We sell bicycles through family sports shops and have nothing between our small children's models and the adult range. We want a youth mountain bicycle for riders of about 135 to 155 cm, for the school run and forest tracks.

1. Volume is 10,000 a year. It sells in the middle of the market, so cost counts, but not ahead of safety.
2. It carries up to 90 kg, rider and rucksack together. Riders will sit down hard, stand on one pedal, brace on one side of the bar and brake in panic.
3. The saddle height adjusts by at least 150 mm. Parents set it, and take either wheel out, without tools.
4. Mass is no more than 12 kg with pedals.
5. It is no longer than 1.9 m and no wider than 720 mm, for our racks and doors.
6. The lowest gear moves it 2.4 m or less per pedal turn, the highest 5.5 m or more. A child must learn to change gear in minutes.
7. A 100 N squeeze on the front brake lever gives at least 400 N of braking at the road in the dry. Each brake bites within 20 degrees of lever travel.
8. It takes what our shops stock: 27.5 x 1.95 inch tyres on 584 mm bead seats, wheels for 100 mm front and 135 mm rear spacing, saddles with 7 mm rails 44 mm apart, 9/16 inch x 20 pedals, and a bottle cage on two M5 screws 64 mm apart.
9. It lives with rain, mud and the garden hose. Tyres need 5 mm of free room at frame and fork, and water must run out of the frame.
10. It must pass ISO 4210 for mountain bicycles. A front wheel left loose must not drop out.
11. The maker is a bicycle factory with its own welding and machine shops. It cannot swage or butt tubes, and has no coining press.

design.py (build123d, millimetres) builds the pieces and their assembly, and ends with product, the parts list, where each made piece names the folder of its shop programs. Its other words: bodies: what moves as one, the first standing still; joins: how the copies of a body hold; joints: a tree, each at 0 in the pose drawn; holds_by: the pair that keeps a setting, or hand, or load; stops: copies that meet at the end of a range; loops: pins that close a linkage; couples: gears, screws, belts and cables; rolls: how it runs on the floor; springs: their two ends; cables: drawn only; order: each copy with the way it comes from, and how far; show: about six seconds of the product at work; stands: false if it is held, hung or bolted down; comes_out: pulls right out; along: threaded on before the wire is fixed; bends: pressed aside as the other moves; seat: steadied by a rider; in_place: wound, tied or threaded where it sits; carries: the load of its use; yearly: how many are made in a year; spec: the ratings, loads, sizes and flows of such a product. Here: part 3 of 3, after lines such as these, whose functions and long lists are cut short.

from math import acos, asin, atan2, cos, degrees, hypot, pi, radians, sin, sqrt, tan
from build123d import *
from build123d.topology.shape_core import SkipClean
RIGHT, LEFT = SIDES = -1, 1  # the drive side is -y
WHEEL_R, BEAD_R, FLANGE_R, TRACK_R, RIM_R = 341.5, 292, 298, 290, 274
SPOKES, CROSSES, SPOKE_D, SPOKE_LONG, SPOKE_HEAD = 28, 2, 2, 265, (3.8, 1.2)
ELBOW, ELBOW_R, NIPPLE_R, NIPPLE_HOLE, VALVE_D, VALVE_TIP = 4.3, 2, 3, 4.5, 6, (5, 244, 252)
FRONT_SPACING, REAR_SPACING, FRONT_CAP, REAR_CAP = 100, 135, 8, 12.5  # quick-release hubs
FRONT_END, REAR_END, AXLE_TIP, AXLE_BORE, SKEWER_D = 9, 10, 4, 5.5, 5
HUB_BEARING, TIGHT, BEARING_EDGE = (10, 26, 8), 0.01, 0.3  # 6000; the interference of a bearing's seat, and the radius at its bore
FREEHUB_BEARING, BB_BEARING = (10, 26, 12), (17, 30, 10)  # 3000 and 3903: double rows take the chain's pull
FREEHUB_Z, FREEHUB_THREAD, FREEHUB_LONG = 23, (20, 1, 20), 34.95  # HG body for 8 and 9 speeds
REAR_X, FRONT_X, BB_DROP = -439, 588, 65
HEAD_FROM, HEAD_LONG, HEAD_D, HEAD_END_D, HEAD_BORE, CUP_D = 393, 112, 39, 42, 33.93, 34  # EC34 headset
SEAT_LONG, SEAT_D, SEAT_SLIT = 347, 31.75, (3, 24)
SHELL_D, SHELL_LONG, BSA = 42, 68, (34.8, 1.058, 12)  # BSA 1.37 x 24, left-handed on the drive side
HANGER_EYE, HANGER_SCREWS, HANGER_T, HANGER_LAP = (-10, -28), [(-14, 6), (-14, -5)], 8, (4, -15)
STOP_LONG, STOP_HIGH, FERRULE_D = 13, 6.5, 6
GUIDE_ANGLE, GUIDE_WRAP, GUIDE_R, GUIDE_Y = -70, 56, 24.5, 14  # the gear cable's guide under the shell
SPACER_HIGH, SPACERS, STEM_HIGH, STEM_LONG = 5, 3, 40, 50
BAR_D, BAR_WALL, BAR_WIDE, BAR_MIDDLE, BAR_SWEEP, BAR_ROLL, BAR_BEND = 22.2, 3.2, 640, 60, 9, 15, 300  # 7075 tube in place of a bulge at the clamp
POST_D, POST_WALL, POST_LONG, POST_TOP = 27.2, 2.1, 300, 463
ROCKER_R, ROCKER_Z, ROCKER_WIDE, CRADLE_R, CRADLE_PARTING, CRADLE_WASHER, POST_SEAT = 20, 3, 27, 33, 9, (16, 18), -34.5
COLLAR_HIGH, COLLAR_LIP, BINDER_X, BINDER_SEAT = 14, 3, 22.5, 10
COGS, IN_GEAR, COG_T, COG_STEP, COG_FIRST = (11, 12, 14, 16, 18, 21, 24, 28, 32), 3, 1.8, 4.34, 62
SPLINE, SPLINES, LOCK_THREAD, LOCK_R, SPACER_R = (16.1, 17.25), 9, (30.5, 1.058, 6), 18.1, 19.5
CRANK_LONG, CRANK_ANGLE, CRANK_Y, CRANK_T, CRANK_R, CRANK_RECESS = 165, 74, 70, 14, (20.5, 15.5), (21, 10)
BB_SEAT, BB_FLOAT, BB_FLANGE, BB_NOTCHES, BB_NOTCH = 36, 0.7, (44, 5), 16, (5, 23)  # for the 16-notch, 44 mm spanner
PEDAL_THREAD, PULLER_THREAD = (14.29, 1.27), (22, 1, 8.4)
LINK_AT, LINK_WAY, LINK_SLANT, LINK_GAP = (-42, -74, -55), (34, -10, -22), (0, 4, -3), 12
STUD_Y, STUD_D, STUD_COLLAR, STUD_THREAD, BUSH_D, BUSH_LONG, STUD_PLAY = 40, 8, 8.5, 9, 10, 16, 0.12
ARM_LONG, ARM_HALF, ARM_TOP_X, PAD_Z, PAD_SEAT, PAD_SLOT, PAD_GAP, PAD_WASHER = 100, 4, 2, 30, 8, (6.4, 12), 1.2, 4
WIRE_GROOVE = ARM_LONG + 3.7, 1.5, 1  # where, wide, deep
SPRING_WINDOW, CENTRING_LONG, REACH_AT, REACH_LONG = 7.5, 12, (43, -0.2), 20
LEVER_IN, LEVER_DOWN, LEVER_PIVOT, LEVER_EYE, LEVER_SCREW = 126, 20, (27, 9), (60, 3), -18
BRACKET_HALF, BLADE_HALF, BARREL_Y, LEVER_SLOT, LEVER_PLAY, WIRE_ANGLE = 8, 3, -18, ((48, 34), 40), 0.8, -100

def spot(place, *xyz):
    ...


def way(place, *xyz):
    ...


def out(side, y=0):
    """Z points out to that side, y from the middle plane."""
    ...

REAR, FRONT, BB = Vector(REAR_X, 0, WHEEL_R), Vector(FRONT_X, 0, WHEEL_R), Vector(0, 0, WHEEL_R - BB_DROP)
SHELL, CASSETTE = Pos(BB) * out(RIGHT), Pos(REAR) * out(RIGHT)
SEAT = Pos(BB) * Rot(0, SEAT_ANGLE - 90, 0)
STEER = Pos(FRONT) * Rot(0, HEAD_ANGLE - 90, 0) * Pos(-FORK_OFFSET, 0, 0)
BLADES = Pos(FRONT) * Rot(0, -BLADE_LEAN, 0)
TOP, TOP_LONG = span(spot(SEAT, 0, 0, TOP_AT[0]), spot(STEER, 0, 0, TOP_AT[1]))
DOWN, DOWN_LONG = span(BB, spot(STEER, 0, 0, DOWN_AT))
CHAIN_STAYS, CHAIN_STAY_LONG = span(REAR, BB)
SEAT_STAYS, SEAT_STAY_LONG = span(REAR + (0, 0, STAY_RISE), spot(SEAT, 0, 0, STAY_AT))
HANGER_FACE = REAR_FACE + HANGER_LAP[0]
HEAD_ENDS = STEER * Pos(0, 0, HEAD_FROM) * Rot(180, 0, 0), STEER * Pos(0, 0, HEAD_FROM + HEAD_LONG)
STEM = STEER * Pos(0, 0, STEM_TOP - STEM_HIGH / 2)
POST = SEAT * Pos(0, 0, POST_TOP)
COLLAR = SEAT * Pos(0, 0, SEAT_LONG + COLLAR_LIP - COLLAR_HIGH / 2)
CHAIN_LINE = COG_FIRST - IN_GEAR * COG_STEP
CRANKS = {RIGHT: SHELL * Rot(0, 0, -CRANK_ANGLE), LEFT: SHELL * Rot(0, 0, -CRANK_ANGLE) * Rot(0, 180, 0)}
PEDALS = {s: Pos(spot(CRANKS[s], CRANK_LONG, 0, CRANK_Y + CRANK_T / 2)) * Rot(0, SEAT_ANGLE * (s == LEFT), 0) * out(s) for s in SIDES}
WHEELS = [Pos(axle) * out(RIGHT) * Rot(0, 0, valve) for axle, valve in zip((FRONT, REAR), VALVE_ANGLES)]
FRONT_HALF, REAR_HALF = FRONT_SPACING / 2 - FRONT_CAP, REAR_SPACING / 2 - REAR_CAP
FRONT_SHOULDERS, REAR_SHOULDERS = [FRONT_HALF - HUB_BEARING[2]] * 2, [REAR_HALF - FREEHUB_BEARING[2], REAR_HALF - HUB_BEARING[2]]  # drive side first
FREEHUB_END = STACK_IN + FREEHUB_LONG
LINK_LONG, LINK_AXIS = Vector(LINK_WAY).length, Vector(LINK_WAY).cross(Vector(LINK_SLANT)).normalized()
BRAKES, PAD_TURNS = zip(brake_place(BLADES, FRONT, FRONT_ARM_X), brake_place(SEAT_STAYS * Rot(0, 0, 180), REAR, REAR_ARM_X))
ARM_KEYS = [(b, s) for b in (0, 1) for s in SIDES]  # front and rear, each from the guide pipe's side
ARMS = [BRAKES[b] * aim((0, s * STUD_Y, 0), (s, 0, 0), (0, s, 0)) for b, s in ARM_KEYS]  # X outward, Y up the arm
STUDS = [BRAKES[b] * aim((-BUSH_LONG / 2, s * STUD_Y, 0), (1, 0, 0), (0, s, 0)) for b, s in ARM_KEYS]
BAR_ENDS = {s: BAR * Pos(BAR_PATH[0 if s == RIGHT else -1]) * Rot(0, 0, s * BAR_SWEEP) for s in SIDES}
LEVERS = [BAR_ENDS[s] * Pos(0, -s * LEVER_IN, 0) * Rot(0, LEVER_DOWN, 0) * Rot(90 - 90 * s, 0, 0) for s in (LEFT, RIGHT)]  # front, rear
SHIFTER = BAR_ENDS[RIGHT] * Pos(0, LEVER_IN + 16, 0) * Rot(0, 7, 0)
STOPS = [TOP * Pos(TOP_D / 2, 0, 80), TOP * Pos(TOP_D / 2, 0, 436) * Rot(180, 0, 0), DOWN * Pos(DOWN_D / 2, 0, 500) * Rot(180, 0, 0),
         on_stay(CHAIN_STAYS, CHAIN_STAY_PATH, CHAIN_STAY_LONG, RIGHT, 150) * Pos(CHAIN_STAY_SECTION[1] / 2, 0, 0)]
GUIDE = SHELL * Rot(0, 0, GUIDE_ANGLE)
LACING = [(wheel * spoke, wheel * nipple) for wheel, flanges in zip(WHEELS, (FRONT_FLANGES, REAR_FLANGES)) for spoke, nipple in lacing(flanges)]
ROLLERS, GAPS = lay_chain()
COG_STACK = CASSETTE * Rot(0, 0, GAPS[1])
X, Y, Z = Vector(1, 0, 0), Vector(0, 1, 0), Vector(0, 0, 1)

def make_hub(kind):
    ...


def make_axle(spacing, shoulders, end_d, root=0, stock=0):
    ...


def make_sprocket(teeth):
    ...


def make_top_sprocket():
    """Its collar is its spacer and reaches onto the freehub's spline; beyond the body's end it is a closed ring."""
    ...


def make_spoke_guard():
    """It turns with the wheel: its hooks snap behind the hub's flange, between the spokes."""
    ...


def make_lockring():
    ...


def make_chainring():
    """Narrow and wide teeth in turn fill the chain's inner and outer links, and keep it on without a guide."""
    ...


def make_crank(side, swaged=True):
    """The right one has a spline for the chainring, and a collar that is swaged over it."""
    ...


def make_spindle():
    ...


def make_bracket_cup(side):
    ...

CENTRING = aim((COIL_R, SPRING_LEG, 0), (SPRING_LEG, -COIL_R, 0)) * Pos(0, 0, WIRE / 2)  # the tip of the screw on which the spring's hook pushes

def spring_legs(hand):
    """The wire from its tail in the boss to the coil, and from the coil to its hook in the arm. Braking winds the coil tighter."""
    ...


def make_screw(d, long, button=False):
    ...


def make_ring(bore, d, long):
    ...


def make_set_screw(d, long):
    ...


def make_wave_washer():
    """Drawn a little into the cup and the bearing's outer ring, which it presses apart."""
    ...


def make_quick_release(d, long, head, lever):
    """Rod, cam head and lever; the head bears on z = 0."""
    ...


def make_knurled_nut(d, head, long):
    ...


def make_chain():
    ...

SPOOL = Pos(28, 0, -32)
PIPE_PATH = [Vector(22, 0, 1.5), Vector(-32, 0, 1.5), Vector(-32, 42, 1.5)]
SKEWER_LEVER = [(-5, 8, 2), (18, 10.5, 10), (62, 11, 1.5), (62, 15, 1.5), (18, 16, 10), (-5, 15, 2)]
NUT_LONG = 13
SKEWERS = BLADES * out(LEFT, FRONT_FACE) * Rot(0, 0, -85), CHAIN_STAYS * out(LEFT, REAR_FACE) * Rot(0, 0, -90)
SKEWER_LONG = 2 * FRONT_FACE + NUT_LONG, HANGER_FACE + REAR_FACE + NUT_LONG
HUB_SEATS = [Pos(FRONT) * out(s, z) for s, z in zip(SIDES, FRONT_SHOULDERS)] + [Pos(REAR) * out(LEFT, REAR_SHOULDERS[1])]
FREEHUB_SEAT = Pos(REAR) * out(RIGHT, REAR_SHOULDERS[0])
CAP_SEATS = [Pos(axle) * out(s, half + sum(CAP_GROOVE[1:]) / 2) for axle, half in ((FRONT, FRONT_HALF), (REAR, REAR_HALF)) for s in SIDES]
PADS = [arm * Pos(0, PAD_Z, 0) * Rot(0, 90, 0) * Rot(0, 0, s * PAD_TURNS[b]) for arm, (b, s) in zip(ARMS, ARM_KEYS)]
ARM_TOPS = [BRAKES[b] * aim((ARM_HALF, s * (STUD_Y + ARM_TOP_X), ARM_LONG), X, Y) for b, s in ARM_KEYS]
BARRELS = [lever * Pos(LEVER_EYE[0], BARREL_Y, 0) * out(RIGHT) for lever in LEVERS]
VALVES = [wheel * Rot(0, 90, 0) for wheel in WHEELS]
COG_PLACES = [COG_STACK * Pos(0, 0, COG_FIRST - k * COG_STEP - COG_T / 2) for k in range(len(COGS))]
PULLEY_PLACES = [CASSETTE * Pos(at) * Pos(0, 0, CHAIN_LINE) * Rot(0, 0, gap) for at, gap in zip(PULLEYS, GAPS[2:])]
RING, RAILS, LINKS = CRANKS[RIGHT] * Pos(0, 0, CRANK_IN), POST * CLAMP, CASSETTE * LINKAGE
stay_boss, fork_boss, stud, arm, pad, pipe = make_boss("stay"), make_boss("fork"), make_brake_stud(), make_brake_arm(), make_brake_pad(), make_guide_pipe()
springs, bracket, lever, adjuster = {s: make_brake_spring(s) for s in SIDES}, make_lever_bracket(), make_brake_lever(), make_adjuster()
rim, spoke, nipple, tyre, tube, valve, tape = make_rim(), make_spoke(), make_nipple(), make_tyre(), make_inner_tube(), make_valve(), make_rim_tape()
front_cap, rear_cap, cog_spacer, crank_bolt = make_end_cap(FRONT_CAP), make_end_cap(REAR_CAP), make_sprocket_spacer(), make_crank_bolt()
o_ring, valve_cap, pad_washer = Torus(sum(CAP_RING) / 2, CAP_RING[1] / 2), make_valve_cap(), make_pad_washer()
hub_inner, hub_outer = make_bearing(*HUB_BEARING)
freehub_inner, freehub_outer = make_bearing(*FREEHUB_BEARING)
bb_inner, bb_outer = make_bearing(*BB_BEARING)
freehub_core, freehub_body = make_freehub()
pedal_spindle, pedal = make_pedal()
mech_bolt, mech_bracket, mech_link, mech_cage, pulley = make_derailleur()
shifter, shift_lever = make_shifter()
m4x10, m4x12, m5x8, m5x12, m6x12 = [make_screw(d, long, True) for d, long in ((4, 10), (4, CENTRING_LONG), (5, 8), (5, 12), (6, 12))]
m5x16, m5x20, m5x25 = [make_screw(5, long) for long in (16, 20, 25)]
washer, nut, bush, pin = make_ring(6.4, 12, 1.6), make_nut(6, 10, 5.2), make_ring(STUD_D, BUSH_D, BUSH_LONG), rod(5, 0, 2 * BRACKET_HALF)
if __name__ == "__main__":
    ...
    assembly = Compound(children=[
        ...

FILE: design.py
        RAILS * Pos(0, 0, POST_SEAT) * Rot(180, 0, 0) * make_screw(8, 50),  # Saddle screw
        WHEELS[0] * make_hub("front"),  # Front hub
        WHEELS[1] * make_hub("rear"),  # Rear hub
        Pos(FRONT) * out(RIGHT) * make_axle(FRONT_SPACING, FRONT_SHOULDERS, FRONT_END),  # Front axle
        CASSETTE * make_axle(REAR_SPACING, REAR_SHOULDERS, REAR_END, BEARING_EDGE),  # Rear axle
        *[place * hub_outer for place in HUB_SEATS],  # Hub bearing outer ring
        *[place * hub_inner for place in HUB_SEATS],  # Hub bearing inner ring
        FREEHUB_SEAT * freehub_outer,  # Freehub bearing outer ring
        FREEHUB_SEAT * freehub_inner,  # Freehub bearing inner ring
        *[Pos(FRONT) * out(s, FRONT_HALF) * front_cap for s in SIDES],  # Front end cap
        *[Pos(REAR) * out(s, REAR_HALF) * rear_cap for s in SIDES],  # Rear end cap

        *[place * o_ring for place in CAP_SEATS],  # Cap ring
        *[place * rim for place in WHEELS],  # Rim
        *[place * spoke for place, _ in LACING],  # Spoke
        *[place * nipple for _, place in LACING],  # Nipple
        *[place * tape for place in WHEELS],  # Rim tape
        *[place * tube for place in WHEELS],  # Inner tube
        *[place * valve for place in VALVES],  # Valve
        *[place * Pos(0, 0, RIM_R - 2.5) * make_ring(VALVE_D, 10, 2.48) for place in VALVES],  # Valve nut
        *[place * valve_cap for place in VALVES],  # Valve cap
        *[place * tyre for place in WHEELS],  # Tyre
        SKEWERS[0] * make_quick_release(SKEWER_D, SKEWER_LONG[0], 19, SKEWER_LEVER),  # Front skewer
        SKEWERS[1] * make_quick_release(SKEWER_D, SKEWER_LONG[1], 19, SKEWER_LEVER),  # Rear skewer
        *[place * Pos(0, 0, NUT_LONG - long) * Rot(180, 0, 0) * make_knurled_nut(SKEWER_D, 19, NUT_LONG) for place, long in zip(SKEWERS, SKEWER_LONG)],  # Skewer nut
        WHEELS[1] * freehub_core,  # Freehub core
        COG_STACK * freehub_body,  # Freehub body
        WHEELS[1] * make_spoke_guard(),  # Spoke guard
        COG_PLACES[0] * make_top_sprocket(),  # Sprocket 11
        COG_PLACES[1] * make_sprocket(COGS[1]),  # Sprocket 12
        COG_PLACES[2] * make_sprocket(COGS[2]),  # Sprocket 14
        COG_PLACES[3] * make_sprocket(COGS[3]),  # Sprocket 16
        COG_PLACES[4] * make_sprocket(COGS[4]),  # Sprocket 18
        COG_PLACES[5] * make_sprocket(COGS[5]),  # Sprocket 21
        COG_PLACES[6] * make_sprocket(COGS[6]),  # Sprocket 24
        COG_PLACES[7] * make_sprocket(COGS[7]),  # Sprocket 28
        COG_PLACES[8] * make_sprocket(COGS[8]),  # Sprocket 32
        *[place * Pos(0, 0, COG_T) * cog_spacer for place in COG_PLACES[2:]],  # Sprocket spacer
        COG_PLACES[0] * Pos(0, 0, COG_T) * make_lockring(),  # Lockring

        Pos(BB) * out(RIGHT, SHELL_LONG / 2) * make_bracket_cup(RIGHT),  # Right cup
        Pos(BB) * out(LEFT, SHELL_LONG / 2) * make_bracket_cup(LEFT),  # Left cup
        Pos(BB) * out(LEFT, BB_SEAT) * make_wave_washer(),  # Wave washer
        *[Pos(BB) * out(s, BB_SEAT - BB_BEARING[2]) * bb_outer for s in SIDES],  # Bracket bearing outer ring
        *[Pos(BB) * out(s, BB_SEAT - BB_BEARING[2]) * bb_inner for s in SIDES],  # Bracket bearing inner ring
        CRANKS[RIGHT] * make_spindle(),  # Spindle
        CRANKS[RIGHT] * Pos(0, 0, CRANK_Y) * make_crank(RIGHT),  # Right crank
        CRANKS[LEFT] * Pos(0, 0, CRANK_Y) * make_crank(LEFT),  # Left crank
        *[CRANKS[s] * Pos(0, 0, CRANK_Y + CRANK_T / 2 - CRANK_RECESS[1]) * crank_bolt for s in SIDES],  # Crank bolt
        RING * make_chainring(),  # Chainring
        *[PEDALS[s] * pedal_spindle for s in SIDES],  # Pedal spindle
        *[PEDALS[s] * pedal for s in SIDES],  # Pedal
        CASSETTE * Pos(0, 0, CHAIN_LINE) * make_chain(),  # Chain
        CASSETTE * Pos(*HANGER_EYE, HANGER_FACE) * mech_bolt,  # Derailleur bolt
        CASSETTE * mech_bracket,  # Derailleur bracket
        *[LINKS * Pos(0, y, 0) * mech_link for y in (0, LINK_GAP)],  # Derailleur link
        CASSETTE * mech_cage,  # Derailleur cage
        *[place * pulley for place in PULLEY_PLACES],  # Derailleur pulley
        SHIFTER * shifter,  # Shifter
        SHIFTER * SPOOL * shift_lever,  # Shift lever
        *[place * stud for place in STUDS],  # Brake stud
        *[place * arm for place in ARMS],  # Brake arm
        *[place * bush for place in STUDS],  # Brake bush
        *[place * springs[RIGHT] for place in ARMS[::2]],  # Right brake spring
        *[place * springs[LEFT] for place in ARMS[1::2]],  # Left brake spring
        *[place * CENTRING * Pos(0, 0, CENTRING_LONG) * m4x12 for place in ARMS],  # Centring screw
        *[place * Pos(0, 0, BUSH_LONG + 0.3) * washer for place in STUDS],  # Pivot washer
        *[place * Pos(0, 0, BUSH_LONG + 1.9) * m6x12 for place in STUDS],  # Pivot screw
        *[place * pad for place in PADS],  # Brake pad
        *[place * Pos(0, 0, PAD_SEAT) * pad_washer for place in PADS],  # Pad washer
        *[place * Pos(0, 0, PAD_SEAT + PAD_WASHER) * nut for place in PADS],  # Pad nut
        *[place * pipe for place in ARM_TOPS[::2]],  # Guide pipe
        *[place * make_ring(5.3, 10, 1) for place in ARM_TOPS[1::2]],  # Cable washer
        *[place * Pos(0, 0, z) * m5x8 for place, z in zip(ARM_TOPS, (1.5, 1) * 2)],  # Cable screw
        *[place * bracket for place in LEVERS],  # Lever bracket
        *[place * lever for place in LEVERS],  # Brake lever
        *[place * Pos(*LEVER_PIVOT, -BRACKET_HALF) * pin for place in LEVERS],  # Lever pin
        *[place * Pos(LEVER_SCREW, 0, BRACKET_HALF) * m5x16 for place in LEVERS],  # Lever screw
        *[place * Pos(REACH_AT) * out(RIGHT, REACH_LONG) * make_set_screw(4, REACH_LONG) for place in LEVERS],  # Reach screw
        *[place * adjuster for place in BARRELS],  # Adjuster
    ])


# ---------------------------------------------------------------- product
def made(material, finish, *names, **more):
    return {name: {"folder": name.lower().replace(" ", "_"), "material": material, "finish": finish, **more} for name in names}


def bought(what, *names, **more):
    return {name: {"bought": what, **more} for name in names}


def thread(male, d, pitch, start, end):
    return [{"male": male, "d": d, "pitch": pitch, "from": start if isinstance(start, tuple) else (0, 0, start), "to": end if isinstance(end, tuple) else (0, 0, end)}]


def all_of(*names):
    """Every copy of the named pieces: "Spoke", or "Spoke*56"; a name that ends in a number is that copy."""
    return [copy for name in names for kind, _, count in [name.partition("*")]
            for copy in ([kind] if "-" in kind or "@" in kind else [f"{kind}-{k + 1}" for k in range(int(count or 1))])]


def put(names, place, *xyz, travel=60):
    return {"put": all_of(*names.split(", ")), "from": way(place, *(xyz or (0, 0, 1))), "travel": travel}


def each(names, places, *xyz, travel=60, first=1):
    return [put(", ".join(f"{name}-{k}" for name in names.split(", ")), place, *xyz, travel=travel) for k, place in enumerate(places, first)]


def hinge(name, on, place, *xyz, **more):
    return {"name": name, "type": "hinge", "on": on, "moves": name, "at": spot(place, *(xyz or (0, 0, 0))), "axis": way(place, 0, 0, 1), **more}


def via(body, place, at, along):
    return [body, spot(place, *at), way(place, *along).normalized()]


ALLOY, BLUE, BLACK, ANODISED, WORLD = "aluminium 6061-T6", "#24507a paint", "#26272a paint", "black anodised", Location()
SPROCKETS = [f"Sprocket {teeth}" for teeth in COGS]
ENDS = "front", "rear"
ARM_NAMES = [f"{ENDS[b]} {'pipe' if s == RIGHT else 'wire'} arm" for b, s in ARM_KEYS]
LEVER_PULL, ARM_SWING, SHIFT_SWING, SHIFT_RATIO = 12.5, 2, (-23.5, 35), 2
PIPE_END, PIPE_MOUTH = (PIPE_PATH[-1].X, PIPE_PATH[-1].Y + 8, 3), (46, 8, 3)
BOTH = [out(s) for s in SIDES]


def wheel_parts(i):
    return [f"{name}-{i + 1}" for name in ("Rim", "Rim tape", "Inner tube", "Valve", "Valve nut", "Valve cap", "Tyre")] + [
        f"{name}-{i * SPOKES + k + 1}" for name in ("Spoke", "Nipple") for k in range(SPOKES)]


def wheel_steps(i):
    n, ks = i + 1, range(i * SPOKES, (i + 1) * SPOKES)
    drive_side = ("Hub", "Freehub")[i]
    return [put(f"{drive_side} bearing outer ring, {drive_side} bearing inner ring", BOTH[0]), put(f"{ENDS[i].title()} axle", BOTH[1], travel=160),
            *each("Hub bearing outer ring, Hub bearing inner ring", BOTH[1:], first=n + 1),
            *[step for k, side in enumerate(BOTH, 1) for step in (
                {"group": f"cap {2 * i + k}", "steps": [{"put": [f"{ENDS[i].title()} end cap-{k}"]}, put(f"Cap ring-{2 * i + k}", side, -Z, travel=20)]}, put(f"@cap {2 * i + k}", side))],
            {"put": [f"Spoke-{k + 1}" for k in ks], "in_place": "threaded"}, put(f"Rim-{n}", BOTH[0], travel=120),
            *[put(f"Nipple-{k + 1}", LACING[k][1]) for k in ks], {"put": [f"Rim tape-{n}"], "in_place": "wound"},
            put(f"Valve-{n}", VALVES[i]), {"put": [f"Inner tube-{n}"], "in_place": "threaded"}, put(f"Valve nut-{n}", VALVES[i], -Z), put(f"Valve cap-{n}", VALVES[i], -Z),
            {"put": [f"Tyre-{n}"], "in_place": "opened"}]  # tape, tube and tyre are closed rings, stretched or levered over the rim


def brake_cables(b):
    """The inner wire from the lever's eye to the far arm, and its housing."""
    pipe, far, body = ARM_TOPS[2 * b], ARM_TOPS[2 * b + 1], ARM_NAMES[2 * b]
    start, end = via("fork", BARRELS[b], (0, 0, 10), Z), via(body, pipe, PIPE_END, -Y)
    stops = [via("frame", STOPS[1], (STOP_HIGH, 0, 0), Z), via("frame", STOPS[0], (STOP_HIGH, 0, 0), -Z)]
    runs = [[start, via("fork", WORLD, (452, 30, 790), (0.1, -0.7, -1)), end]] if b == 0 else [
        [start, via("fork", WORLD, (512, -40, 838), (0.2, 1, -0.2)), via("frame", WORLD, (425, 32, 760), (-1, 0, -0.3)), stops[0]],
        [stops[1], via("frame", WORLD, (-75, 26, 563), (-1, 0.6, 0.1)), end]]
    wire = [via(f"{ENDS[b]} lever", LEVERS[b], (*LEVER_EYE, 0), -Y), *[point for run in runs for point in run], via(body, pipe, (-7, 8, 3), X),
            via(body, pipe, PIPE_MOUTH, X), via(ARM_NAMES[2 * b + 1], far, (0, WIRE_GROOVE[0] - ARM_LONG, -0.2), X)]
    return [{"d": 1.6, "finish": "stainless steel", "through": wire}, *[{"d": 5, "finish": "black rubber", "through": run} for run in runs]]


SHIFT_RUNS = [[via("fork", SHIFTER * SPOOL, (10, 44, 0), Y), via("fork", WORLD, (512, -35, 775), (0.1, 0.5, -1)),
               via("frame", WORLD, (425, 34, 690), (-1, 0, -0.3)), via("frame", STOPS[2], (STOP_HIGH, 0, 0), Z)],
              [via("frame", STOPS[3], (STOP_HIGH, 0, 0), -Z), via("frame", CASSETTE, (100, -26, 83), (-1, 0.2, 0.4)),
               via("frame", CASSETTE, (5, -15, 96), -X), via("frame", CASSETTE, (-41, -24, 86), (-0.5, -0.6, -0.6))]]
SHIFT_WIRE = [via("shift lever", SHIFTER * SPOOL, (10, 0, -13), Y), *SHIFT_RUNS[0],
              *[via("frame", GUIDE * Rot(0, 0, s * GUIDE_WRAP / 2), (GUIDE_R, 0, GUIDE_Y), -Y) for s in (1, -1)], *SHIFT_RUNS[1], via("shift", LINKS, (LINK_LONG / 2, -4, 0), X)]

product = {
    "name": "Youth mountain bicycle",
    "yearly": 10000,
    "pieces": {
        **made(ALLOY, BLUE, "Down tube", "Seat tube", "Top tube", "Head tube", "Gusset", "Chain stay", "Right seat stay", "Left seat stay", "Stay bridge",
               "Rear dropout", "Cable stop"),
        # The shell's drive side, the right cup and the left pedal have left-hand threads, listed here like the others
        **made(ALLOY, BLUE, "Bracket shell", threads=[t for s in SIDES for t in thread(False, *BSA[:2], s * SHELL_LONG / 2, s * (SHELL_LONG / 2 - BSA[2]))]),
        **made(ALLOY, BLUE, "Stay boss", threads=thread(False, 8, 1.25, 0, (0, -STUD_THREAD, 0))),
        **made(ALLOY, BLACK, "Fork boss", threads=thread(False, 8, 1.25, 0, (0, -STUD_THREAD, 0))),
        **made(ALLOY, BLACK, "Steerer", "Right crown tube", "Left crown tube", "Fork blade", "Front dropout"),
        **made(ALLOY, ANODISED, "Headset cup", "Compression ring", "Headset cover", "Headset spacer", "Stem", "Top cap", "Faceplate",
               "Seat collar", "Seat post", "Post head", "Rocker", "Lower rail plate", "Upper rail plate", "Cradle washer", "Front hub", "Rear hub",
               "Front end cap", "Rear end cap", "Lockring", "Left crank", "Brake arm", "Lever bracket", "Brake lever"),
        **made(ALLOY, ANODISED, "Right crank", set=True),
        **made(ALLOY, ANODISED, "Right cup", "Left cup", threads=thread(True, *BSA[:2], -2, -10)),
        **made("aluminium 7075-T6", ANODISED, "Hanger", "Handlebar"),
        **made("aluminium 6063-T6", ANODISED, "Rim"),
        **made("alloy steel 42CrMo4", "blackened steel", "Front axle", "Rear axle", "Spindle"),
        **made("stainless steel 304", "stainless steel", "Spoke", flexible=True),  # hard-drawn wire at about 1,000 N, drawn without its tension
        **made("steel C45", "nickel", *SPROCKETS),
        **made("steel C45", "blackened steel", "Chainring", "Crown race"),
        **made("bolt steel 23MnB4", "zinc steel", "Brake stud", threads=thread(True, 8, 1.25, -STUD_COLLAR, -STUD_COLLAR - STUD_THREAD)),
        **made("stainless spring steel 301", "stainless steel", "Right brake spring", "Left brake spring"),
        **made("PA6-GF30", "black plastic", "Sprocket spacer"),
        **made("PC", "clear", "Spoke guard"),
        **made("TPE", "#3c3c3e plastic", "Grip"),
        # Pivot, centring, reach and hanger screws and the brake studs go in with thread lock, which is not drawn
        **bought("ISO7380 M4x10", "Hanger screw"), **bought("ISO7380 M5x8", "Cable screw", "Guide screw"), **bought("ISO7380 M5x12", "Bottle screw"),
        **bought("ISO7380 M6x12", "Pivot screw"), **bought("ISO7380 M6x30", "Top screw"), **bought("ISO4762 M5x16", "Lever screw"),
        **bought("ISO4762 M5x20", "Pinch screw"), **bought("ISO4762 M5x25", "Face screw"), **bought("ISO4762 M8x50", "Saddle screw"),
        **bought(f"ISO7380 M4x{CENTRING_LONG}", "Centring screw"), **bought(f"ISO4026 M4x{REACH_LONG}", "Reach screw"), **bought("ORING 10x1", "Cap ring"),
        **bought("ISO4032 M6", "Pad nut"), **bought("ISO7089 M6", "Pivot washer"), **bought("spherical washer pair M6 for V-brake shoes", "Pad washer", finish="aluminium", grams=1),
        **bought("ISO7089 M5", "Cable washer"), **bought("ISO2338 5x16", "Lever pin"),
        **bought("BEARING 6000", "Hub bearing outer ring", "Hub bearing inner ring"),
        **bought("double-row ball bearing 3000-2RS, 10 x 26 x 12", "Freehub bearing outer ring", "Freehub bearing inner ring", finish="steel", grams=13),
        **bought("double-row ball bearing 3903-2RS, 17 x 30 x 10", "Bracket bearing outer ring", "Bracket bearing inner ring", finish="steel", grams=13),
        **bought("wave washer 24.4 x 29.4 x 0.4, free height 2", "Wave washer", material="spring steel", finish="blackened steel", flexible=True),
        **bought("angular contact headset bearing 41 x 30.2 x 6.5", "Headset bearing outer ring", "Headset bearing inner ring", finish="steel", grams=11),
        **bought("plain bush 8 x 10 x 16", "Brake bush", material="sintered bronze", finish="bronze"),
        **bought("rivet nut M5", "Rivet nut", finish="zinc steel", grams=2, threads=thread(False, 5, 0.8, 1, -10)),
        **bought("star nut 1 1/8 inch", "Star nut", finish="zinc steel", grams=8, threads=thread(False, 6, 1, 0, -12)),
        **bought("crank bolt M8 x 1 x 15", "Crank bolt", finish="blackened steel", grams=12, threads=thread(True, 8, 1, 0, -15)),
        **bought("bottom bracket cable guide, screw-on", "Cable guide", material="PA6", finish="black plastic"),
        **bought("spoke nipple 14 gauge", "Nipple", material="brass C260", finish="black paint", threads=thread(False, SPOKE_D, 0.45, 1.5, -12.5)),
        **bought("barrel adjuster M6", "Adjuster", finish=ANODISED, grams=4, threads=thread(True, 6, 1, 0, -10)),
        # A quick release's cam, not its nut, draws the 4 kN that clamp; rod and lever are drawn shut, as one piece
        **bought("seat quick release M6", "Seat quick release", finish=ANODISED, grams=22, threads=thread(True, 6, 1, -15, -2 * BINDER_SEAT - 9)),
        **bought("knurled nut for a quick release, M6", "Seat nut", finish=ANODISED, grams=3, threads=thread(False, 6, 1, 0, 9)),
        **{f"{end.title()} skewer": {"bought": f"quick release skewer, {end}", "finish": "blackened steel", "grams": 48,
                                     "threads": thread(True, SKEWER_D, 0.8, 20 - long, -long)} for end, long in zip(ENDS, SKEWER_LONG)},
        **bought("knurled nut for a quick release, M5", "Skewer nut", finish=ANODISED, grams=7, threads=thread(False, SKEWER_D, 0.8, 0, NUT_LONG)),
        **bought("tyre 27.5 x 1.95", "Tyre", material="rubber NR", finish="#3a3a3a rubber", grams=540),
        **bought("rim tape 584", "Rim tape", material="rubber", finish="black rubber", grams=14),
        **bought("inner tube 27.5 with valve", "Inner tube", material="rubber", finish="black rubber", grams=125),
        **bought("inner tube 27.5 with valve", "Valve", finish="brass", grams=6,
                 threads=thread(True, VALVE_D, 0.8, VALVE_TIP[2], RIM_R + 5) + thread(True, VALVE_TIP[0], 1.058, *VALVE_TIP[1:])),
        **bought("valve cap", "Valve cap", material="PP", finish="black plastic", threads=thread(False, VALVE_TIP[0], 1.058, *VALVE_TIP[1:])),
        **bought("valve nut 6 x 0.8", "Valve nut", finish="nickel", threads=thread(False, VALVE_D, 0.8, 0, 2.4)),
        **bought("freehub with pawl ratchet, HG spline", "Freehub core", finish="blackened steel", grams=70,
                 threads=thread(True, *FREEHUB_THREAD[:2], FREEHUB_Z, FREEHUB_Z - FREEHUB_THREAD[2])),
        **bought("freehub with pawl ratchet, HG spline", "Freehub body", finish="blackened steel", grams=50, threads=thread(False, *LOCK_THREAD[:2], FREEHUB_END, REAR_HALF)),
        **bought("pair of platform pedals 9/16 x 20", "Pedal spindle", finish="steel", grams=35, threads=thread(True, *PEDAL_THREAD, 0, -12)),
        **bought("pair of platform pedals 9/16 x 20", "Pedal", finish="#3a3835 paint", grams=60),
        **bought(f"roller chain 1/2 x 11/128, {len(ROLLERS)} links", "Chain", finish="steel", grams=270, flexible=True),  # limp, not springy
        **bought("rear derailleur, 9 speeds", "Derailleur bolt", finish="steel", grams=10, threads=thread(True, 10, 1, 0, -HANGER_T)),
        **bought("rear derailleur, 9 speeds", "Derailleur bracket", "Derailleur cage", finish="#2e2f31 paint", grams=90),
        **bought("rear derailleur, 9 speeds", "Derailleur link", "Derailleur pulley", finish="#4a4b4d plastic", grams=14),
        **bought("indexed trigger shifter, 9 speeds", "Shifter", finish="black plastic", grams=100),
        **bought("indexed trigger shifter, 9 speeds", "Shift lever", finish="black plastic", grams=15),
        **bought("V-brake shoe 60 mm with threaded post and spherical washers", "Brake pad", finish="black rubber", grams=16, threads=thread(True, 6, 1, 0, PAD_SEAT + PAD_WASHER + 6.5)),
        **bought("V-brake guide pipe with cradle and boot", "Guide pipe", finish="aluminium", grams=9),
        **bought("youth saddle, 7 mm rails", "Saddle", finish="#3a3a3c plastic", grams=250)},
    "bodies": {
        "frame": [],
        "fork": all_of("Steerer", "Right crown tube", "Left crown tube", "Fork blade*2", "Front dropout*2", "Fork boss*2", "Crown race", "Headset bearing inner ring*2",
                       "Compression ring", "Headset cover", f"Headset spacer*{SPACERS}", "Stem", "Star nut", "Top cap", "Top screw", "Pinch screw*2",
                       "Handlebar", "Faceplate", "Face screw*4", "Grip*2", "Front axle", "Hub bearing inner ring*2", "Front end cap*2", "Cap ring*2", "Front skewer",
                       "Skewer nut", "Shifter", "Brake stud*2", "Pivot washer*2", "Pivot screw*2", "Lever bracket*2", "Lever pin*2", "Lever screw*2",
                       "Reach screw*2", "Adjuster*2", "Right brake spring", "Left brake spring"),
        "front wheel": all_of("Front hub", "Hub bearing outer ring*2") + wheel_parts(0),
        "rear wheel": all_of("Rear hub", "Hub bearing outer ring-3", "Freehub bearing outer ring", "Freehub core", "Spoke guard") + wheel_parts(1),
        "freewheel": all_of("Freehub body", *SPROCKETS, "Sprocket spacer*7", "Lockring"),
        "cranks": all_of("Spindle", "Bracket bearing inner ring*2", "Right crank", "Left crank", "Crank bolt*2", "Chainring", "Pedal spindle*2"),
        "right pedal": ["Pedal-1"], "left pedal": ["Pedal-2"],
        "seat": all_of("Seat post", "Post head", "Rocker", "Lower rail plate", "Upper rail plate", "Cradle washer", "Saddle", "Saddle screw"),
        "shift lever": ["Shift lever-1"], "shift": ["Derailleur link-1"], "inner link": ["Derailleur link-2"], "cage": ["Derailleur cage-1"],
        "guide pulley": ["Derailleur pulley-1"], "tension pulley": ["Derailleur pulley-2"],
        **{f"{end} lever": [f"Brake lever-{b + 1}"] for b, end in enumerate(ENDS)},
        **{name: [f"{part}-{k + 1}" for part in ("Brake arm", "Brake bush", "Brake pad", "Pad washer", "Pad nut", "Cable screw", "Centring screw")]
           + [f"{'Cable washer' if k % 2 else 'Guide pipe'}-{k // 2 + 1}"] for k, name in enumerate(ARM_NAMES)}},

    "joins": [
        *[[*all_of(a, b), "weld"] for a, others in {  # TIG
            "Bracket shell": ("Down tube", "Seat tube", "Chain stay-1", "Chain stay-2"),
            "Seat tube": ("Down tube", "Top tube", "Right seat stay", "Left seat stay"),
            "Top tube": ("Head tube", "Cable stop-1", "Cable stop-2"), "Down tube": ("Head tube", "Cable stop-3"), "Gusset": ("Down tube", "Head tube"),
            "Right seat stay": ("Stay bridge", "Rear dropout-1", "Stay boss-2"), "Left seat stay": ("Stay bridge", "Rear dropout-2", "Stay boss-1"),
            "Chain stay-1": ("Rear dropout-1", "Cable stop-4"), "Chain stay-2": ("Rear dropout-2",),
            "Right crown tube": ("Steerer", "Fork blade-1", "Fork boss-1"), "Left crown tube": ("Steerer", "Fork blade-2", "Fork boss-2"),
            "Fork blade-1": ("Front dropout-1",), "Fork blade-2": ("Front dropout-2",)}.items() for b in others],
        # The valves are vulcanised into their tubes, and the pressed bearings also have retaining compound
        *[join for k in (1, 2) for join in (
            [f"Rivet nut-{k}", "Down tube-1", "crimp"], [f"Headset cup-{k}", "Head tube-1", "press"], [f"Grip-{k}", "Handlebar-1", "press"],
            [f"Bracket bearing inner ring-{k}", "Spindle-1", "press"],
            [f"Valve-{k}", f"Inner tube-{k}", "glue"], [f"Lever pin-{k}", f"Lever bracket-{k}", "press"], [f"Lever bracket-{k}", "Handlebar-1", "clamp"])],
        *[[f"Hub bearing outer ring-{k}", f"{seat}-1", "press"] for k, seat in enumerate(("Front hub", "Front hub", "Rear hub"), 1)],
        ["Freehub bearing outer ring-1", "Freehub core-1", "press"],
        *[[f"Brake bush-{k}", f"Brake arm-{k}", "press"] for k in range(1, 5)],
        ["Right crank-1", "Spindle-1", "press"], ["Left crank-1", "Spindle-1", "press"],  # drawn up the tapers by their bolts
        ["Star nut-1", "Steerer-1", "press"], ["Stem-1", "Steerer-1", "clamp"], ["Stem-1", "Handlebar-1", "clamp"], ["Shifter-1", "Handlebar-1", "clamp"],
        ["Seat collar-1", "Seat tube-1", "clamp"], ["Post head-1", "Seat post-1", "press"], ["Crown race-1", "Steerer-1", "press"],
        ["Chainring-1", "Right crank-1", "stake"], ["Spoke guard-1", "Rear hub-1", "snap"]],
    "joints": [
        # The steering has no stop: its range ends about where the cables draw taut
        {**hinge("fork", "frame", STEER, 0, 0, HEAD_FROM, range=[-90, 90], holds_by="hand"), "name": "steer"},
        hinge("front wheel", "fork", Pos(FRONT) * out(LEFT)),
        hinge("rear wheel", "frame", Pos(REAR) * out(LEFT)),
        # The pawls hold one way only, and let the wheel run on; the wheel is coupled to the cranks as in forward drive
        hinge("freewheel", "rear wheel", Pos(REAR) * out(LEFT), holds_by=["Freehub core-1", "Freehub body-1"]),
        hinge("cranks", "frame", Pos(BB) * out(LEFT)),
        *[hinge(name, "cranks", Pos(PEDALS[s].position) * out(LEFT)) for name, s in zip(("right pedal", "left pedal"), SIDES)],
        # The post's range ends at its least insertion, 90 mm. The saddle's tilt (6 degrees each way) and slide (30 mm), the angles
        # of bar, levers and pads, and the levers' reach are set under their screws and have no joints here
        {"name": "seat height", "type": "slide", "on": "frame", "moves": "seat", "at": COLLAR.position, "axis": way(SEAT, Z), "range": [SEAT_LONG + COLLAR_LIP - POST_TOP, 90],
         "comes_out": True, "holds_by": ["Seat collar-1", "Seat post-1"]},
        # A lever's range ends where the pads meet the rim; stretch takes it on toward the grip, and the arms' springs bring it back
        *[hinge(f"{end} lever", "fork", LEVERS[b], *LEVER_PIVOT, 0, range=[0, LEVER_PULL], holds_by="hand") for b, end in enumerate(ENDS)],
        *[hinge(name, ("fork", "frame")[k // 2], ARMS[k], range=[0, ARM_SWING]) for k, name in enumerate(ARM_NAMES)],
        # The shifter's triggers spring back and only its spool stays set; the cage also swings on a spring to take up the chain
        hinge("shift lever", "fork", SHIFTER * SPOOL, range=[a * SHIFT_RATIO for a in SHIFT_SWING], holds_by=["Shifter-1", "Shift lever-1"]),
        hinge("shift", "frame", LINKS, range=SHIFT_SWING), hinge("inner link", "frame", LINKS, 0, LINK_GAP, 0), hinge("cage", "shift", LINKS, LINK_LONG, 0, 0),
        *[hinge(name, "cage", Pos(place.position) * out(LEFT)) for name, place in zip(("guide pulley", "tension pulley"), PULLEY_PLACES)]],
    "loops": [{"between": ["inner link", "cage"], "at": spot(LINKS, LINK_LONG, LINK_GAP, 0), "axis": way(LINKS, Z)}],
    "stops": [*[{"joint": name, "at": ARM_SWING, "between": [f"Brake pad-{k + 1}", f"Rim-{k // 2 + 1}"]} for k, name in enumerate(ARM_NAMES)],
              *[{"joint": f"{end} lever", "at": 0, "between": [f"Brake lever-{b + 1}", f"Lever bracket-{b + 1}"]} for b, end in enumerate(ENDS)]],
    "couples": [
        {"follows": "rear wheel", "drive": "cranks", "between": [f"{SPROCKETS[IN_GEAR]}-1", "Chainring-1"], "belt": "Chain-1"},
        {"follows": "guide pulley", "drive": "cranks", "between": ["Derailleur pulley-1", "Chainring-1"], "belt": "Chain-1", "crossed": True},
        {"follows": "tension pulley", "drive": "cranks", "between": ["Derailleur pulley-2", "Chainring-1"], "belt": "Chain-1"},
        {"follows": "shift", "drive": "shift lever", "ratio": 1 / SHIFT_RATIO, "cable": True},
        *[{"follows": name, "drive": f"{ENDS[k // 2]} lever", "ratio": ARM_SWING / LEVER_PULL, "cable": True} for k, name in enumerate(ARM_NAMES)]],
    "bends": [["Chain-1", "Derailleur cage-1"]],  # the cage leads the chain from sprocket to sprocket; it is drawn in one gear
    "springs": [{"copy": f"{'Right' if s == RIGHT else 'Left'} brake spring-{b + 1}", "from": [("fork", "frame")[b], spot(arm, spring_legs(s)[0][0])],
                 "to": [name, spot(arm, spring_legs(s)[1][-1])]} for arm, name, (b, s) in zip(ARMS, ARM_NAMES, ARM_KEYS)],
    "cables": [*brake_cables(0), *brake_cables(1), {"d": 1.2, "finish": "stainless steel", "through": SHIFT_WIRE},
               *[{"d": 4, "finish": "black rubber", "through": run} for run in SHIFT_RUNS]],
    "rolls": {"along": [1, 0, 0], "wheels": [["front wheel", "Tyre-1"], ["rear wheel", "Tyre-2"]], "driven_by": "rear wheel"},
    "order": [
        {"put": ["Bracket shell-1"]}, put("Down tube", DOWN), put("Seat tube", SEAT), put("Top tube", TOP), put("Head tube", STEER, X), put("Gusset", DOWN, 0.5, 0, -1),
        put("Chain stay*2", CHAIN_STAYS, -Z), put("Right seat stay, Left seat stay", SEAT_STAYS, -Z), put("Stay bridge", SEAT_STAYS, -Z),
        put("Rear dropout*2", WORLD, -X), put("Stay boss*2", BRAKES[1], X), *each("Cable stop", STOPS, X, travel=20),
        put("Rivet nut*2", DOWN, -X, travel=30), put("Bottle screw*2", DOWN, -X, travel=30), put("Hanger", CASSETTE), put("Hanger screw*2", CASSETTE),
        put("Cable guide", GUIDE, X), put("Guide screw", GUIDE, X),
        *each("Headset cup", HEAD_ENDS), *each("Headset bearing outer ring, Headset bearing inner ring", HEAD_ENDS),
        {"group": "fork", "steps": [
            {"put": ["Steerer-1"]}, put("Right crown tube", BOTH[0]), put("Left crown tube", BOTH[1]), put("Fork blade*2", BLADES, -Z),
            put("Front dropout*2", BLADES, -Z), put("Fork boss*2", BLADES, X), put("Crown race", STEER, travel=220), put("Star nut", STEER)]},
        put("@fork", STEER, -Z, travel=220), put("Compression ring", STEER, travel=80), put("Headset cover", STEER, travel=80),
        *each("Headset spacer", [STEER] * SPACERS, travel=80), put("Stem", STEER), put("Top cap", STEER), put("Top screw", STEER), put("Pinch screw*2", BOTH[0]),
        put("Handlebar", STEM, X), put("Faceplate", STEM, X), put("Face screw*4", STEM, X), put("Shifter, Shift lever", BAR_ENDS[RIGHT], -Y, travel=210),
        *[step for n, lever in enumerate(LEVERS, 1) for step in (
            {"group": f"lever {n}", "steps": [{"put": [f"Lever bracket-{n}"]}, put(f"Brake lever-{n}", lever, Y), put(f"Lever pin-{n}", lever),
                                              put(f"Adjuster-{n}, Reach screw-{n}", lever, -Y)]},
            put(f"@lever {n}", lever, Y, travel=170), put(f"Lever screw-{n}", lever, travel=30))],
        *[put(f"Grip-{n}", BAR_ENDS[s], s * Y, travel=130) for n, s in enumerate(SIDES, 1)],
        {"group": "front wheel", "steps": [{"put": ["Front hub-1"]}, *wheel_steps(0)]},
        put("@front wheel", BLADES, -Z, travel=400), put("Front skewer", BOTH[1], travel=140), put("Skewer nut-1", BOTH[0]),
        {"group": "rear wheel", "steps": [
            {"put": ["Rear hub-1"]}, put("Freehub core, Freehub body", CASSETTE), *wheel_steps(1), put("Spoke guard", CASSETTE),
            *[put(name, CASSETTE) for k in range(8, 1, -1) for name in (SPROCKETS[k], f"Sprocket spacer-{k - 1}")],
            *[put(name, CASSETTE) for name in (SPROCKETS[1], SPROCKETS[0], "Lockring")]]},
        {"put": ["@rear wheel"], "path": [(0, 0, -13), (5, 0, -12), (0, 0, -580)]}, put("Rear skewer", BOTH[1], travel=180), put("Skewer nut-2", BOTH[0]),
        {"group": "spindle", "steps": [{"put": ["Spindle-1"]}, *each("Bracket bearing outer ring, Bracket bearing inner ring", BOTH)]},
        put("Right cup", BOTH[0]), put("@spindle", BOTH[1], travel=120), put("Wave washer", BOTH[1]), put("Left cup", BOTH[1]),
        {"group": "crank", "steps": [{"put": ["Right crank-1"]}, put("Chainring", RING, -Z)]},
        put("@crank", BOTH[0]), put("Left crank", BOTH[1]), *each("Crank bolt", BOTH), *each("Pedal spindle, Pedal", BOTH),
        put("Derailleur bracket, Derailleur link*2, Derailleur cage, Derailleur pulley*2, Derailleur bolt", CASSETTE, travel=80),
        {"put": ["Chain-1"], "in_place": "threaded"}, *each("Brake stud", STUDS),
        *[step for n, (stud, pad, (b, s)) in enumerate(zip(STUDS, PADS, ARM_KEYS), 1) for step in (
            put(f"{'Right' if s == RIGHT else 'Left'} brake spring-{b + 1}", stud),
            {"group": f"arm {n}", "steps": [
                {"put": [f"Brake arm-{n}"]}, put(f"Brake bush-{n}", stud), put(f"Brake pad-{n}", pad, -Z), put(f"Pad washer-{n}", pad), put(f"Pad nut-{n}", pad),
                put(f"{'Guide pipe' if s == RIGHT else 'Cable washer'}-{b + 1}", stud), put(f"Cable screw-{n}", stud)]},
            {"put": [f"@arm {n}"], "path": [way(stud, 0, 0, 22), way(stud, 60, 0, 0)]}, put(f"Pivot washer-{n}", stud, travel=20), put(f"Pivot screw-{n}", stud, travel=30),
            put(f"Centring screw-{n}", ARMS[n - 1] * CENTRING, travel=20))],
        put("Seat collar", SEAT), put("Seat quick release", BOTH[1]), put("Seat nut", BOTH[0]),
        {"group": "seat", "steps": [
            {"put": ["Seat post-1"]}, put("Post head", POST), put("Rocker", RAILS), put("Lower rail plate", RAILS), put("Saddle", RAILS),
            {"put": ["Upper rail plate-1"], "path": [way(RAILS, 0, 0, 3), way(RAILS, 39, 0, 0), way(RAILS, 0, 100, 0)]},
            put("Cradle washer", RAILS, -Z), put("Saddle screw", RAILS, -Z)]},
        put("@seat", SEAT, travel=220)],
    "show": [{"move": {"cranks": 720, "right pedal": -720, "left pedal": -720}, "seconds": 3, "steady": True}, {"move": {"steer": 40}, "seconds": 0.8},
             {"move": {"steer": -40}, "seconds": 1}, {"move": {"steer": 0}, "seconds": 0.6},
             {"move": {"front lever": LEVER_PULL, "rear lever": LEVER_PULL}, "seconds": 0.6}],
    "carries": [{"on": ["Saddle-1"], "newtons": 1080}],
    "seat": "Saddle-1",
    "stands": False,  # it has no stand
    "spec": {"size": [FRONT_X - REAR_X + 2 * WHEEL_R, BAR_WIDE, None], "grams": 9300,
             "loads": [{"on": "Pedal-1", "newtons": 1000}, {"on": "Grip-1", "newtons": 540}, {"joint": "front lever", "newtons": 250}]}}
